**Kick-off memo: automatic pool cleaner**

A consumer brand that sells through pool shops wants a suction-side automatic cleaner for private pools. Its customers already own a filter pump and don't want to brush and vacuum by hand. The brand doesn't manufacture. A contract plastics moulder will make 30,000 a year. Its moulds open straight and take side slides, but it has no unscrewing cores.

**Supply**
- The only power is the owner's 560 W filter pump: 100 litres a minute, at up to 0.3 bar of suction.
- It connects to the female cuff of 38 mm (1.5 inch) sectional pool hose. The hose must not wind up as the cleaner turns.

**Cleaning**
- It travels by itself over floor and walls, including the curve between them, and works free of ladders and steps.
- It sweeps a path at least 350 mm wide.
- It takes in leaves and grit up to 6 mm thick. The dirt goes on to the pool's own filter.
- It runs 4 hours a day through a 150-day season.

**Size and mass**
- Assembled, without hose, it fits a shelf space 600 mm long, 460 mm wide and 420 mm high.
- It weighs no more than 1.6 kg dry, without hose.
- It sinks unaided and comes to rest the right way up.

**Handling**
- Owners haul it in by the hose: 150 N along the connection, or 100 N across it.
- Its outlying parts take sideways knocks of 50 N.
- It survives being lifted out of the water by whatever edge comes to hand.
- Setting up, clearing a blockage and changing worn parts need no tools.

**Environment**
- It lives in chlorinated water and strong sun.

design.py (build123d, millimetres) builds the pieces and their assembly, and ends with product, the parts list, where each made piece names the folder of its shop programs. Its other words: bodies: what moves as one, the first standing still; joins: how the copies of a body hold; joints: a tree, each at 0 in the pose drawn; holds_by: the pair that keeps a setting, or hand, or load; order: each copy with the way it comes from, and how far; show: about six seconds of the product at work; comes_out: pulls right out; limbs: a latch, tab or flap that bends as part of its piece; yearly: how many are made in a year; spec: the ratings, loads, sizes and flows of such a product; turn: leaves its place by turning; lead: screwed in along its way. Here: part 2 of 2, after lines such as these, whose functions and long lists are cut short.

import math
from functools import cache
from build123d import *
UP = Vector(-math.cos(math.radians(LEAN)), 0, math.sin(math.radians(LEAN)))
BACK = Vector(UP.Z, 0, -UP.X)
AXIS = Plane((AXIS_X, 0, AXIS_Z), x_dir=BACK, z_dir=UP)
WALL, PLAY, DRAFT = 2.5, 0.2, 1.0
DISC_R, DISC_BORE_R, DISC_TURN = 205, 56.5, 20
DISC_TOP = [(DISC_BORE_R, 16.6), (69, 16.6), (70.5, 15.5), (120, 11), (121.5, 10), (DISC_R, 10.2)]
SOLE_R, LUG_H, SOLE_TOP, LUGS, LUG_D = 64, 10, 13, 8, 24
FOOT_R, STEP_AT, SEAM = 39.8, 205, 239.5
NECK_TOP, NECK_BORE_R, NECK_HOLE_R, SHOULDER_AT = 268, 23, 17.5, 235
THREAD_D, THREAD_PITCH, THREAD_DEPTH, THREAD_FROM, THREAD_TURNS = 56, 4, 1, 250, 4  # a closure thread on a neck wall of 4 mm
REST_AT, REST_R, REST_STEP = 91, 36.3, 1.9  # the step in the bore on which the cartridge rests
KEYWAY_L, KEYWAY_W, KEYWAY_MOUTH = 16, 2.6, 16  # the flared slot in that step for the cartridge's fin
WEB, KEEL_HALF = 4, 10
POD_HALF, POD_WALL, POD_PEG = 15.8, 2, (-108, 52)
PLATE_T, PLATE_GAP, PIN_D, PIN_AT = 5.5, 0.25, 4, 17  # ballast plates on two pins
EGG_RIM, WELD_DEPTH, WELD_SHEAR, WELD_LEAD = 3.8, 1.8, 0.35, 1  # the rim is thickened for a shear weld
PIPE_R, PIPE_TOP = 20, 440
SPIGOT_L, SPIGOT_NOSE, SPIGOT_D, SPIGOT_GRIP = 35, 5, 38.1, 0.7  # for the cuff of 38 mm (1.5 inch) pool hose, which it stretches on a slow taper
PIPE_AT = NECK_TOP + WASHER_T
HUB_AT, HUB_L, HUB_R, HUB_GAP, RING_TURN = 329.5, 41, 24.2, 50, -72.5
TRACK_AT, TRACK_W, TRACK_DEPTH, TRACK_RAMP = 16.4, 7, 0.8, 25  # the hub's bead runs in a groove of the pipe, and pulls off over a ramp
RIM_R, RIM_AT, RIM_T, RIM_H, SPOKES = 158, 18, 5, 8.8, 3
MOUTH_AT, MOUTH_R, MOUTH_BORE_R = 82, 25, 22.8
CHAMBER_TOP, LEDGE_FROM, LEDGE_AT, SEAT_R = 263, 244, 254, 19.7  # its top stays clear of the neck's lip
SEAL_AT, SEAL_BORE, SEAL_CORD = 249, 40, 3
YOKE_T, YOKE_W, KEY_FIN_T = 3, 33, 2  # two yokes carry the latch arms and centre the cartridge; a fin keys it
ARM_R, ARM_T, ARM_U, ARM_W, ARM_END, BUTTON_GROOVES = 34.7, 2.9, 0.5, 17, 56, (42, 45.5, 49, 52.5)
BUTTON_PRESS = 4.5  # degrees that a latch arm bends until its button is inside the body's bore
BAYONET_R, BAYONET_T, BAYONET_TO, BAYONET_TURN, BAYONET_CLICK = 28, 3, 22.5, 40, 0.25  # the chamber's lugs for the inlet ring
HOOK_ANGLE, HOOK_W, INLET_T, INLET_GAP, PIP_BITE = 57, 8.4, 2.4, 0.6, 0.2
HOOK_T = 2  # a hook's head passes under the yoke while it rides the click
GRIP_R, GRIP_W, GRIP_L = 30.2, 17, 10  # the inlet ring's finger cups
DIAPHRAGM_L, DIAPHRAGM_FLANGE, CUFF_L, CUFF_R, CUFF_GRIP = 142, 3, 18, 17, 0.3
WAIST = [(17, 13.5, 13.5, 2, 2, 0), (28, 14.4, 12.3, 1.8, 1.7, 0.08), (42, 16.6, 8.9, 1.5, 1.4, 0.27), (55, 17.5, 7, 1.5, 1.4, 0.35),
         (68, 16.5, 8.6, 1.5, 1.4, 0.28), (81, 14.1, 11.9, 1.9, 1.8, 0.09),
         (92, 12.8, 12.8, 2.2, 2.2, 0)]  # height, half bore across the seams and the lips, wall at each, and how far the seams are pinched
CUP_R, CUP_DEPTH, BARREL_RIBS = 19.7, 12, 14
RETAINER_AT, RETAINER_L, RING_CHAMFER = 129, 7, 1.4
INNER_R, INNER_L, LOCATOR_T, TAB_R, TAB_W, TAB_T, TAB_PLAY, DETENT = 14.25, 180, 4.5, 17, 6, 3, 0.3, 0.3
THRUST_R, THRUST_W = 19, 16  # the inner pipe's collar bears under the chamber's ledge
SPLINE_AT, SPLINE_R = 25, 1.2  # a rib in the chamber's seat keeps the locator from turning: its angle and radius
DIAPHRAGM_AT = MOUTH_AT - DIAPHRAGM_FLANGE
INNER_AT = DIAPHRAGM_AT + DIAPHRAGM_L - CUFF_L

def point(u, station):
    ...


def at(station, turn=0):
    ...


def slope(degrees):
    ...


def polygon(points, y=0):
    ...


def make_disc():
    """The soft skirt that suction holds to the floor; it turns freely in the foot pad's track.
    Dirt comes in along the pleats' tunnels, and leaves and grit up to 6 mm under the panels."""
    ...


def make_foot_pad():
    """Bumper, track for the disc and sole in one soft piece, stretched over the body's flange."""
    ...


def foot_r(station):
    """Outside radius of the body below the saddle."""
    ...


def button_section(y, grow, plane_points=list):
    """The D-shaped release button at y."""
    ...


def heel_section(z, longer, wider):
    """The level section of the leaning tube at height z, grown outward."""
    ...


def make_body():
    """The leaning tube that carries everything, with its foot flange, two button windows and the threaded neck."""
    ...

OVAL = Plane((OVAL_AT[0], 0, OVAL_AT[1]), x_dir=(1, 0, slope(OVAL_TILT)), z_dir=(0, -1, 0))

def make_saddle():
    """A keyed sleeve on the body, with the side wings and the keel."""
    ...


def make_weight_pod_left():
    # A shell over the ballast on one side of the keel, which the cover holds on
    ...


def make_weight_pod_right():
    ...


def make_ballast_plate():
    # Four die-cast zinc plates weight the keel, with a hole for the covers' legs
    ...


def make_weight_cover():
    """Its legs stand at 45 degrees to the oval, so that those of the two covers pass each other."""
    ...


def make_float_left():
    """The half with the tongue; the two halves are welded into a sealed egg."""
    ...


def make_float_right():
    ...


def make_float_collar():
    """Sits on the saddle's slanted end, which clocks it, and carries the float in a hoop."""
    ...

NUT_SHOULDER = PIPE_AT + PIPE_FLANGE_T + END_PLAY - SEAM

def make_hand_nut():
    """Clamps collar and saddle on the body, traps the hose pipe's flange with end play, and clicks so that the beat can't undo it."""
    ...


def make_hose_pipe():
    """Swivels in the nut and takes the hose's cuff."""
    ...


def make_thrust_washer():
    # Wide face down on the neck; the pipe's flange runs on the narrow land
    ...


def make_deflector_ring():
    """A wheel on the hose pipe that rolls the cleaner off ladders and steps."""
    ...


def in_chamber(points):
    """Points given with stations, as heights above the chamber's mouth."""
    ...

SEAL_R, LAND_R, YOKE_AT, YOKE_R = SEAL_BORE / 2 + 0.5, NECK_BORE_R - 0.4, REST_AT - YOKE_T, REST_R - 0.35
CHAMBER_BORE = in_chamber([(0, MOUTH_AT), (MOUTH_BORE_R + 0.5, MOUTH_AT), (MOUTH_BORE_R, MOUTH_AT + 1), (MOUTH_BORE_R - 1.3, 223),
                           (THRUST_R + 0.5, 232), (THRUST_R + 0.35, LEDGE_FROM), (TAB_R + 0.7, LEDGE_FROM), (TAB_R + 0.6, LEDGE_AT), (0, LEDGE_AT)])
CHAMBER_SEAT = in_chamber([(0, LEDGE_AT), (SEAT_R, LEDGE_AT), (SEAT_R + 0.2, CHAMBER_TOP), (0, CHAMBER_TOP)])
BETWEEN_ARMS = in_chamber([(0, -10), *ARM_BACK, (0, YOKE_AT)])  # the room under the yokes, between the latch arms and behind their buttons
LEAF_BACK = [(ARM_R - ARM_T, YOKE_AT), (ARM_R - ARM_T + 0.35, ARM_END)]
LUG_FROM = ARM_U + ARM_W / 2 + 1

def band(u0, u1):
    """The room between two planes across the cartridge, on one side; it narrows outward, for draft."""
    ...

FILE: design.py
def arm_slab(profile):
    """A profile of (y, station) across the width of a latch arm."""
    with BuildPart() as slab:
        extrude(Rot(0, 0, 90) * polygon(in_chamber(profile)), ARM_W, both=True)
        add(band(ARM_U - ARM_W / 2, ARM_U + ARM_W / 2), mode=Mode.INTERSECT)
    return slab.part


@cache
def latch():
    """A yoke with its arm, a flat leaf, and its button."""
    with BuildPart() as button:
        loft([button_section(28, 0.1, in_chamber), button_section(41, -0.15, in_chamber)])
        face = [(0, 25), (foot_r(25), 25)]  # flush with the body, with grooves for the finger and a lead-in at the top
        for station in BUTTON_GROOVES:
            face += [(foot_r(station), station - 0.6), (foot_r(station) - 0.5, station), (foot_r(station), station + 0.6)]
        revolve(polygon(in_chamber(face + [(foot_r(55), 55), (foot_r(62) - 3.2, 62), (0, 62)])), Axis.Z, mode=Mode.INTERSECT)
        # a second lead-in on its shoulder, parallel to the body's slanted mouth
        loft([at(MOUTH_AT).inverse() * heel_section(z, 6, wider) for z, wider in ((30, 3), (47, 1.5), (57, -3.5))], ruled=True, mode=Mode.INTERSECT)
    yoke_width = band(-YOKE_W / 2, YOKE_W / 2)
    leaf = arm_slab([*LEAF_BACK, (ARM_R + 1.6, ARM_END), (ARM_R + 1.6, 61), (ARM_R, 68), (ARM_R, YOKE_AT + 1), (ARM_R - ARM_T, YOKE_AT + 1)])
    with BuildPart() as yoke:
        revolve(polygon(in_chamber([(MOUTH_R - 1, YOKE_AT - 0.4), (YOKE_R, YOKE_AT - 0.05), (YOKE_R, REST_AT - 0.4), (YOKE_R - 0.4, REST_AT),
                                    (REST_R - REST_STEP - 0.6, REST_AT), (MOUTH_R - 1, REST_AT + 1.2)])), Axis.Z)
        add(yoke_width, mode=Mode.INTERSECT)
    with BuildPart() as arm:
        revolve(polygon(in_chamber([(0, ARM_END - 1), (YOKE_R - 0.05, ARM_END - 1), (YOKE_R - 0.05, REST_AT), (0, REST_AT)])), Axis.Z)
        add(leaf, mode=Mode.INTERSECT)
        add(button.part)
        revolve(polygon(BETWEEN_ARMS), Axis.Z, mode=Mode.SUBTRACT)
        add(yoke.part)
    return arm.part


@cache
def bayonet_lug():
    """A lug for a hook of the inlet ring: a ramp, a click and a stop."""
    with BuildPart() as lug:
        revolve(polygon([(MOUTH_R - 1, 0), (BAYONET_R, 0), (BAYONET_R, 7), (MOUTH_R - 1, 7)]), Axis.Z)
        top = [(BAYONET_TO, BAYONET_T - 0.6), (BAYONET_TO - 2, BAYONET_T + BAYONET_CLICK), (BAYONET_TO - 3, BAYONET_T), (LUG_FROM, BAYONET_T)]
        extrude(polygon([(LUG_FROM - 2, 0), (BAYONET_TO, 0), *top, (LUG_FROM, 7), (LUG_FROM - 2, 7)]), BAYONET_R, dir=(0, 1, 0), mode=Mode.INTERSECT)
    return lug.part


@cache
def chamber_outside():
    with BuildPart() as chamber:
        revolve(polygon(in_chamber([(0, MOUTH_AT), (MOUTH_R, MOUTH_AT), (MOUTH_R + 0.1, YOKE_AT), (MOUTH_R - 1.3, 224), (SEAL_R + 1.3, 233),
                                    (SEAL_R + 1.3, SEAL_AT - 4.8), (LAND_R, SEAL_AT - 4.3), (LAND_R, SEAL_AT - 2.3), (SEAL_R, SEAL_AT - 2.1),
                                    (SEAL_R, SEAL_AT + 2.1), (LAND_R, SEAL_AT + 2.3), (LAND_R, SEAL_AT + 3.8), (LAND_R - 0.5, SEAL_AT + 5.5),
                                    (LAND_R - 0.8, CHAMBER_TOP), (0, CHAMBER_TOP)])), Axis.Z)
        add(latch())
        mirror(latch(), about=Plane.XZ)
        with PolarLocations(0, 2):
            add(bayonet_lug())
        tip = REST_AT + KEYWAY_L - 1.5  # turned any other way, the fin lands on the body's step
        fin = [(MOUTH_R - 1.5, REST_AT), (YOKE_R - 0.15, REST_AT + 3), (YOKE_R - 0.15, tip), (YOKE_R - 2.5, tip), (MOUTH_R - 1.5, tip + 20)]
        extrude(polygon(in_chamber([(-r, s) for r, s in fin])), KEY_FIN_T / 2, both=True)
    return chamber.part


def chamber_seat():
    """The room for the locator, with the rib that clocks it."""
    with BuildPart() as seat:
        revolve(polygon(CHAMBER_SEAT), Axis.Z)
        with Locations((0, 0, LEDGE_AT - MOUTH_AT)):
            with PolarLocations(SEAT_R, 1, start_angle=SPLINE_AT):
                Cone(SPLINE_R, SPLINE_R - 0.2, LOCATOR_T + 3, align=(Align.CENTER, Align.CENTER, Align.MIN), mode=Mode.SUBTRACT)
    return seat.part


def make_chamber():
    """The cartridge's housing. Suction draws its yokes onto the body's step, and two sprung buttons latch it there."""
    with BuildPart() as chamber:
        add(chamber_outside())
        revolve(polygon(CHAMBER_BORE), Axis.Z, mode=Mode.SUBTRACT)
        add(chamber_seat(), mode=Mode.SUBTRACT)
    return chamber.part


def waist_sections(outside):
    """The waist is a lens: its thin seams are moulded nearly folded, so that shutting hardly strains them."""
    sections, count = [], 32
    for z, a, b, seam, lip, pinch in WAIST:
        points = []
        for k in range(count):
            c, s = math.cos(2 * math.pi * (k / count + 0.25)), math.sin(2 * math.pi * (k / count + 0.25))
            normal = Vector(a * s, b * c * (1 - pinch + 3 * pinch * s * s)).normalized()
            wall = lip + (seam - lip) * c * c if outside else 0
            points.append(Vector(b * s * (1 - pinch * c * c), a * c, z) + normal * wall)
        sections.append(Face(Wire([Edge.make_spline(points, periodic=True, parameters=list(range(count + 1)))])))
    return sections


@cache
def diaphragm_outside():
    (low, inlet, _, inlet_wall, *_), (high, barrel, _, barrel_wall, *_) = WAIST[0], WAIST[-1]
    bead, band, cuff = MOUTH_BORE_R + 0.4, MOUTH_BORE_R - 0.5, DIAPHRAGM_L - CUFF_L
    with BuildPart() as diaphragm:
        revolve(polygon([(0, 0), (MOUTH_R - 0.3, 0), (MOUTH_R - 0.3, DIAPHRAGM_FLANGE), (band, DIAPHRAGM_FLANGE), (band, 5), (bead, 6), (bead, 6.6),
                         (band, 7.6), (band, 9), (bead, 10), (bead, 10.6), (band, 11.6), (band - 1.5, CUP_DEPTH + 2.3),
                         (inlet + inlet_wall + 1.5, CUP_DEPTH + 2.8), (inlet + inlet_wall + 0.1, low), (0, low)]), Axis.Z)
        loft(waist_sections(1))
        top = RETAINER_AT + RETAINER_L
        revolve(polygon([(0, high), (barrel + barrel_wall + 0.1, high), (barrel + barrel_wall + 0.3, cuff - 3), (CUFF_R, cuff - 1),
                         (CUFF_R, RETAINER_AT - 3), (CUFF_R + 0.9, RETAINER_AT - 1.5), (CUFF_R + 0.9, RETAINER_AT - 0.3), (CUFF_R, RETAINER_AT),
                         (CUFF_R, top), (CUFF_R + 0.8, top + 0.3), (CUFF_R + 0.8, top + 1.5), (CUFF_R - 0.7, DIAPHRAGM_L), (0, DIAPHRAGM_L)]), Axis.Z)
        stiffener = polygon([(barrel + 1, high + 0.5), (CUFF_R - 0.2, high + 6), (CUFF_R - 0.2, cuff - 0.5), (barrel + 1, cuff - 0.5)])
        extrude([Rot(0, 0, 360 * k / BARREL_RIBS) * stiffener for k in range(BARREL_RIBS)], 1, both=True)
    return diaphragm.part


@cache
def diaphragm_bore():
    (low, inlet, *_), (high, barrel, *_) = WAIST[0], WAIST[-1]
    with BuildPart() as bore:
        revolve(polygon([(0, 0), (CUP_R + 0.2, 0), (CUP_R, CUP_DEPTH), (inlet + 1.5, CUP_DEPTH + 0.3), (inlet + 0.1, low), (0, low)]), Axis.Z)
        loft(waist_sections(0))
        revolve(polygon([(0, high), (barrel + 0.1, high), (barrel + 0.1, DIAPHRAGM_L - CUFF_L), (INNER_R - CUFF_GRIP, DIAPHRAGM_L - CUFF_L),
                         (INNER_R - CUFF_GRIP, DIAPHRAGM_L - 1), (INNER_R + 0.3, DIAPHRAGM_L), (0, DIAPHRAGM_L)]), Axis.Z)
    return bore.part


def make_diaphragm():
    """The drive, in polyurethane of 70 Shore A: fast water sucks its flat waist shut, and suction in the chamber opens it again."""
    with BuildPart() as diaphragm:
        add(diaphragm_outside())
        add(diaphragm_bore(), mode=Mode.SUBTRACT)
    return diaphragm.part


def make_retaining_ring():
    """Snug on the free cuff; once the inner pipe is in, its land squeezes the cuff's wall by 11 %."""
    r, height, c = CUFF_R - 0.05, RETAINER_L - 0.4, RING_CHAMFER
    with BuildPart() as ring:
        revolve(polygon([(r + 0.4, 0), (r + 2.2, 0), (r + 2.4, c), (r + 2.3, height), (r + 0.4, height), (r + 0.05, height - c), (r, c)]), Axis.Z)
    return ring.part


def tapered(near, far, width, root, tip, turn):
    """A drafted block between two radii, from its root's height to its tip's."""
    with BuildPart() as block:
        for z, less in ((root, 0), (tip, abs(tip - root) * slope(DRAFT))):
            with BuildSketch(Plane.XY.offset(z).rotated((0, 0, turn))):
                with Locations(((near + far) / 2, 0)):
                    Rectangle(far - near - 2 * less, width - 2 * less)
        loft()
    return block.part


INLET_TOP, HOOK_AT = -INLET_GAP, DIAPHRAGM_FLANGE + BAYONET_T
INLET_LOW = INLET_TOP - INLET_T


def hook_windows():
    """The rooms under the inlet ring's hooks."""
    return [tapered(MOUTH_R + 0.1, BAYONET_R + 0.45, HOOK_W + 0.6, INLET_LOW - 1, HOOK_AT, HOOK_ANGLE + turn) for turn in (0, 180)]


def finger_rooms():
    """The rooms in the inlet ring's finger cups."""
    return [tapered(MOUTH_R - 1.8, GRIP_R - 2.2, GRIP_W - 4, INLET_TOP + 1, INLET_LOW - GRIP_L + 2.2, turn) for turn in (90, 270)]


def make_inlet_ring():
    """A funnel in the diaphragm's cup, held on the chamber by a bayonet; z = 0 is the diaphragm's end.
    Two finger cups turn it and draw the cartridge out, and they stop the latch arms before these yield."""
    throat, cup = WAIST[0][1] + 0.5, CUP_R - 0.35
    ear = [(MOUTH_R - 4, HOOK_W / 2 + 7.5), (BAYONET_R + 2.7, HOOK_W / 2 + 2)]
    with BuildPart() as ring:
        revolve(polygon([(cup - 1.8, INLET_LOW), (MOUTH_R, INLET_LOW), (MOUTH_R - 0.1, INLET_TOP), (cup + 0.2, INLET_TOP), (cup, CUP_DEPTH - 1.2),
                         (cup - 0.8, CUP_DEPTH - 0.3), (throat, CUP_DEPTH - 0.3), (throat + 0.3, CUP_DEPTH - 1.9), (cup - 2.1, CUP_DEPTH - 3.3)]), Axis.Z)
        for turn in (0, 180):
            with BuildSketch(Plane.XY.offset(INLET_LOW).rotated((0, 0, HOOK_ANGLE + turn))):
                Polygon(*[(r, -half) for r, half in ear], *ear[::-1], align=None)
            extrude(amount=INLET_T, taper=DRAFT)
            add(tapered(MOUTH_R + 0.35, BAYONET_R + 2.6, HOOK_W, INLET_TOP, HOOK_AT + HOOK_T, HOOK_ANGLE + turn))
            add(tapered(MOUTH_R - 3, GRIP_R, GRIP_W, INLET_LOW, INLET_TOP, 90 + turn))
            add(tapered(MOUTH_R - 1.5, GRIP_R, GRIP_W, INLET_LOW, INLET_LOW - GRIP_L, 90 + turn))
        add(hook_windows() + finger_rooms(), mode=Mode.SUBTRACT)
        with Locations((0, 0, INLET_TOP)):  # pips press into the soft flange, which is the bayonet's spring
            with PolarLocations(MOUTH_BORE_R, 4, start_angle=HOOK_ANGLE):
                Cone(1.4, 0.9, INLET_GAP + PIP_BITE, align=(Align.CENTER, Align.CENTER, Align.MIN))
    return ring.part


TAB_AT, THRUST_AT = LEDGE_AT + LOCATOR_T + TAB_PLAY - INNER_AT, LEDGE_FROM - INNER_AT
INNER_BORE = [[(0, 0), (12.9, 0), (12.05, INNER_L / 2), (0, INNER_L / 2)], [(0, INNER_L / 2), (12.05, INNER_L / 2), (12.9, INNER_L), (0, INNER_L)]]


@cache
def inner_pipe_outside():
    with BuildPart() as pipe:
        revolve(polygon([(0, 0), (INNER_R - 0.5, 0), (INNER_R, 2.5), (INNER_R, INNER_L - 0.5), (INNER_R - 0.4, INNER_L), (0, INNER_L)]), Axis.Z)
        with BuildPart():  # the collar's flats let suction by
            revolve(polygon([(0, THRUST_AT - 3), (THRUST_R, THRUST_AT - 2.2), (THRUST_R, THRUST_AT), (0, THRUST_AT)]), Axis.Z)
            Box(2 * THRUST_R + 2, THRUST_W, 2 * INNER_L, mode=Mode.INTERSECT)
        with BuildPart():
            with Locations((0, 0, TAB_AT)):
                Cylinder(TAB_R, TAB_T, align=(Align.CENTER, Align.CENTER, Align.MIN))
            Box(2 * TAB_R + 2, TAB_W, 2 * INNER_L, mode=Mode.INTERSECT)
    return pipe.part


def make_inner_pipe():
    """Leads the water from the diaphragm into the hose pipe. Its collar takes the pull of the suction, and two tabs lock it over the locator."""
    with BuildPart() as pipe:
        add(inner_pipe_outside())
        revolve([polygon(half) for half in INNER_BORE], Axis.Z, mode=Mode.SUBTRACT)
    return pipe.part


def make_locator():
    """The pipe's tabs pass the two slots, turn a quarter and click in between two posts. Slots and vents lead suction to the chamber."""
    with BuildPart() as locator:
        revolve(polygon([(INNER_R + 0.7, 0), (SEAT_R - 0.8, 0), (SEAT_R - DETENT, 0.5), (SEAT_R - DETENT - 0.1, LOCATOR_T), (INNER_R + 0.3, LOCATOR_T),
                         (INNER_R + 0.2, 0.5)]), Axis.Z)
        with BuildPart(mode=Mode.SUBTRACT):
            with BuildSketch():
                Rectangle(TAB_W + 1, 2 * TAB_R + 0.8)
                with PolarLocations(INNER_R + 0.5, 4, start_angle=45):
                    Circle(2.2)
                with PolarLocations(SEAT_R, 1, start_angle=SPLINE_AT):
                    Circle(SPLINE_R + PLAY)
            extrude(amount=LOCATOR_T, taper=-DRAFT)
        with Locations((0, 0, LOCATOR_T)):  # the ring springs oval as the tabs pass the outer posts; the inner posts are their stops
            for radius, angle in ((TAB_R - DETENT + 1.15, 13), (TAB_R - 0.8, -16)):
                with PolarLocations(radius, 2, start_angle=angle):
                    Cone(1.2, 1.1, TAB_T - 0.5, align=(Align.CENTER, Align.CENTER, Align.MIN))
    return locator.part


def make_o_ring():
    with BuildPart() as ring:
        Torus((SEAL_BORE + SEAL_CORD) / 2, SEAL_CORD / 2)
    return ring.part


if __name__ == "__main__":
    plate, cover = make_ballast_plate(), make_weight_cover()
    pod_sides = [OVAL.location, OVAL.location * Rot(180, 0, 0)]
    assembly = Compound(children=[
        Rot(0, 0, DISC_TURN) * make_disc(),  # Disc-1
        Location() * make_foot_pad(),  # Foot pad-1
        Location() * make_body(),  # Body-1
        Location() * make_saddle(),  # Saddle-1
        Location() * make_weight_pod_left(),  # Weight pod left-1
        Location() * make_weight_pod_right(),  # Weight pod right-1
        *[side * Pos(0, 0, WEB / 2 + PLATE_GAP + k * (PLATE_T + PLATE_GAP)) * plate for side in pod_sides for k in (0, 1)],  # Ballast plate
        *[side * Pos(0, 0, POD_HALF) * Rot(0, 0, -45) * cover for side in pod_sides],  # Weight cover
        Location() * make_float_collar(),  # Float collar-1
        Pos(0, -WELD_DEPTH, 0) * make_float_left(),  # Float left-1
        Location() * make_float_right(),  # Float right-1
        at(MOUTH_AT) * make_chamber(),  # Chamber-1
        at(SEAL_AT) * make_o_ring(),  # O-ring-1
        at(DIAPHRAGM_AT) * make_diaphragm(),  # Diaphragm-1
        at(DIAPHRAGM_AT) * make_inlet_ring(),  # Inlet ring-1
        at(DIAPHRAGM_AT + RETAINER_AT + 0.2) * make_retaining_ring(),  # Retaining ring-1
        at(INNER_AT) * make_inner_pipe(),  # Inner pipe-1
        at(LEDGE_AT) * make_locator(),  # Locator-1
        at(NECK_TOP) * make_thrust_washer(),  # Thrust washer-1
        at(PIPE_AT) * make_hose_pipe(),  # Hose pipe-1
        at(SEAM) * make_hand_nut(),  # Hand nut-1
        at(HUB_AT, RING_TURN) * make_deflector_ring(),  # Deflector ring-1
    ])

PURPLE, WHITE, GREY = "#3b32ad plastic", "#f4f1e6 plastic", "#585a5a plastic"


def made(name, material, finish):
    return {name: {"folder": name.lower().replace(" ", "_"), "material": material, "finish": finish}}


HEAD = [f"{name}-1" for name in ("Foot pad", "Body", "Saddle", "Weight pod left", "Weight pod right", "Float collar", "Float left", "Float right",
                                 "Chamber", "O-ring", "Diaphragm", "Inlet ring", "Retaining ring", "Inner pipe", "Locator", "Thrust washer")]
HEAD += [f"Ballast plate-{k}" for k in (1, 2, 3, 4)] + ["Weight cover-1", "Weight cover-2"]

# There is no motor, board or cable: the suction of the pool's filter pump is the only supply, and the diaphragm is the drive.
product = {
    "name": "Suction-side pool cleaner",
    "yearly": 30000,
    "pieces": {
        **made("Disc", "TPU", PURPLE),
        **made("Foot pad", "TPU", GREY),
        **made("Body", "PP", PURPLE),
        **made("Saddle", "PP", PURPLE),
        **made("Weight pod left", "PP", PURPLE),
        **made("Weight pod right", "PP", PURPLE),
        **made("Ballast plate", "zinc", "dark grey paint"),
        **made("Weight cover", "PP", WHITE),
        **made("Float collar", "PP", PURPLE),
        **made("Float left", "PP", WHITE),
        **made("Float right", "PP", WHITE),
        **made("Chamber", "ABS", WHITE),
        **made("Diaphragm", "TPU", "clear"),
        **made("Inlet ring", "ABS", WHITE),
        **made("Retaining ring", "PP", WHITE),
        **made("Inner pipe", "ABS", WHITE),
        **made("Locator", "PP", WHITE),
        **made("Thrust washer", "HDPE", WHITE),
        **made("Hose pipe", "ASA", WHITE),
        **made("Hand nut", "PP", PURPLE),
        **made("Deflector ring", "PP", PURPLE),
        "O-ring": {"bought": "ORING 40x3", "material": "rubber EPDM"},
    },
    "bodies": {"disc": ["Disc-1"], "head": HEAD, "nut": ["Hand nut-1"], "swivel": ["Hose pipe-1"], "ring": ["Deflector ring-1"]},
    "joins": [
        ["Foot pad-1", "Body-1", "snap"],  # the soft rim is stretched over the flange
        ["Chamber-1", "Body-1", "snap"],
        ["Inlet ring-1", "Chamber-1", "snap"],  # a bayonet with a click
        ["Hand nut-1", "Body-1", "snap"],  # the thread holds the nut; its teeth only click over the neck's ribs against turning
        ["Weight cover-1", "Saddle-1", "snap"],  # square barbs: the ballast is shut in for good
        ["Weight cover-2", "Saddle-1", "snap"],
        ["Float left-1", "Float right-1", "weld"],  # ultrasonic; the left half stands on its pilot, before the weld sinks it and closes the waist
        ["Float right-1", "Float collar-1", "snap"],
        ["O-ring-1", "Chamber-1", "press"],  # stretched into its groove, and squeezed 16 % by the neck
        ["Diaphragm-1", "Chamber-1", "press"],
        ["Diaphragm-1", "Inner pipe-1", "press"],
        ["Retaining ring-1", "Diaphragm-1", "press"],
        ["Deflector ring-1", "Hose pipe-1", "snap"],  # held along the pipe only: it turns in the groove
    ],
    "joints": [
        # Neither side is fixed: disc and head both slide over the floor, and turn freely on each other
        {"name": "heading", "type": "hinge", "on": "disc", "moves": "head", "at": [0, 0, DISC_TOP[0][1] - 1], "axis": [0, 0, 1]},
        {"name": "hand nut", "type": "screw", "on": "head", "moves": "nut", "at": point(0, THREAD_FROM + 2 * THREAD_PITCH), "axis": UP,
         "pitch": THREAD_PITCH, "range": [0, 360 * THREAD_TURNS], "comes_out": True, "holds_by": ["Hand nut-1", "Body-1"]},  # undone for service only
        {"name": "hose swivel", "type": "hinge", "on": "nut", "moves": "swivel", "at": point(0, SEAM + NUT_SHOULDER + 10), "axis": UP},
        {"name": "deflector", "type": "hinge", "on": "swivel", "moves": "ring", "at": point(0, HUB_AT + TRACK_AT), "axis": UP, "holds_by": "load"},
    ],
    "limbs": [
        {"name": name, "of": "Chamber-1", "box": [[-15, min(29 * way, 45 * way), -60], [20, max(29 * way, 45 * way), YOKE_AT - MOUTH_AT - 1]],
         "at": tuple(AXIS.from_local_coords((ARM_U, way * (ARM_R - ARM_T / 2), YOKE_AT - 1))), "axis": BACK * -way, "range": [0, BUTTON_PRESS]}
        for name, way in (("right button", 1), ("left button", -1))],
    "order": [
        {"put": ["Body-1"]},
        {"group": "saddle", "steps": [
            {"put": ["Saddle-1"]},
            {"put": ["Ballast plate-1"], "from": [0, -1, 0], "travel": 20}, {"put": ["Ballast plate-2"], "from": [0, -1, 0], "travel": 20},
            {"put": ["Weight pod left-1"], "from": [0, -1, 0], "travel": 25}, {"put": ["Weight cover-1"], "from": [0, -1, 0], "travel": 30},
            {"put": ["Ballast plate-3"], "from": [0, 1, 0], "travel": 20}, {"put": ["Ballast plate-4"], "from": [0, 1, 0], "travel": 20},
            {"put": ["Weight pod right-1"], "from": [0, 1, 0], "travel": 25}, {"put": ["Weight cover-2"], "from": [0, 1, 0], "travel": 30}]},
        {"put": ["@saddle"], "from": UP, "travel": 220},
        {"group": "collar", "steps": [
            {"put": ["Float collar-1"]},
            {"group": "float", "steps": [{"put": ["Float left-1"]}, {"put": ["Float right-1"], "from": [0, 1, 0], "travel": 10}]},
            {"put": ["@float"], "from": [0, -1, 0], "travel": 35}]},
        {"put": ["@collar"], "from": UP, "travel": 150},
        {"group": "cartridge", "steps": [
            {"put": ["Chamber-1"]},
            {"put": ["O-ring-1"], "from": UP, "travel": 20},
            {"put": ["Locator-1"], "from": UP, "travel": 20},
            {"group": "valve", "steps": [
                {"put": ["Inner pipe-1"]},
                {"group": "diaphragm", "steps": [{"put": ["Diaphragm-1"]}, {"put": ["Retaining ring-1"], "from": UP, "travel": 20}]},
                {"put": ["@diaphragm"], "from": -UP, "travel": 25}]},
            {"put": ["@valve"], "turn": {"at": point(0, LEDGE_AT), "axis": UP, "angle": 90}, "from": -UP, "travel": 360},
            {"put": ["Inlet ring-1"], "turn": {"at": point(0, MOUTH_AT), "axis": UP, "angle": -BAYONET_TURN}, "from": -UP, "travel": 70}]},
        {"put": ["Foot pad-1"], "from": [0, 0, -1], "travel": 20},
        {"put": ["Disc-1"], "from": [0, 0, -1], "travel": 20},
        {"put": ["@cartridge"], "from": -UP, "travel": 420},  # through the pad and the disc, as for service
        {"put": ["Thrust washer-1"], "from": UP, "travel": 130},
        {"put": ["Hose pipe-1"], "from": UP, "travel": 130},
        {"put": ["Hand nut-1"], "path": [UP * 5 * THREAD_PITCH, UP * 200], "lead": THREAD_PITCH, "at": point(0, SEAM)},
        {"put": ["Deflector ring-1"], "from": UP, "travel": 120},
    ],
    "show": [step for beat in range(1, 19) for step in (
        {"move": {"heading": 10 * beat, "hose swivel": -10 * beat, "deflector": 20 * beat - 8}, "seconds": 0.13},
        {"move": {"deflector": 20 * beat}, "seconds": 0.2})],
    "spec": {
        "size": [None, 2 * DISC_R, None],
        "grams": 1400,
        # 100 litres a minute from a 560 W filter pump; the 0.3 bar is suction, not pressure
        "flows": [{"of": "water", "bar": 0.3, "in": [SOLE_R - 4, 0, LUG_H / 2], "out": point(0, PIPE_TOP - 3)}],
        "loads": [
            {"on": "Hose pipe-1", "newtons": 150, "way": UP, "at": point(0, PIPE_TOP - SPIGOT_L / 2)},  # hauled off the floor by its hose
            {"on": "Hose pipe-1", "newtons": 100, "way": BACK, "at": point(0, PIPE_TOP - SPIGOT_L / 2)},  # the hose pulled sideways
            {"on": "Saddle-1", "newtons": 50, "way": [0, 1, 0], "at": [-180, 0, 35]},  # a knock on the keel's toe
            {"on": "Float collar-1", "newtons": 50, "way": [0, 1, 0], "at": [-18, 0, 198]},  # a knock on the float
            {"on": "Deflector ring-1", "newtons": 13, "way": UP, "at": tuple((at(HUB_AT, RING_TURN) * Pos(RIM_R, 0, RIM_AT)).position)},  # lifted by its ring
        ],
    },
}
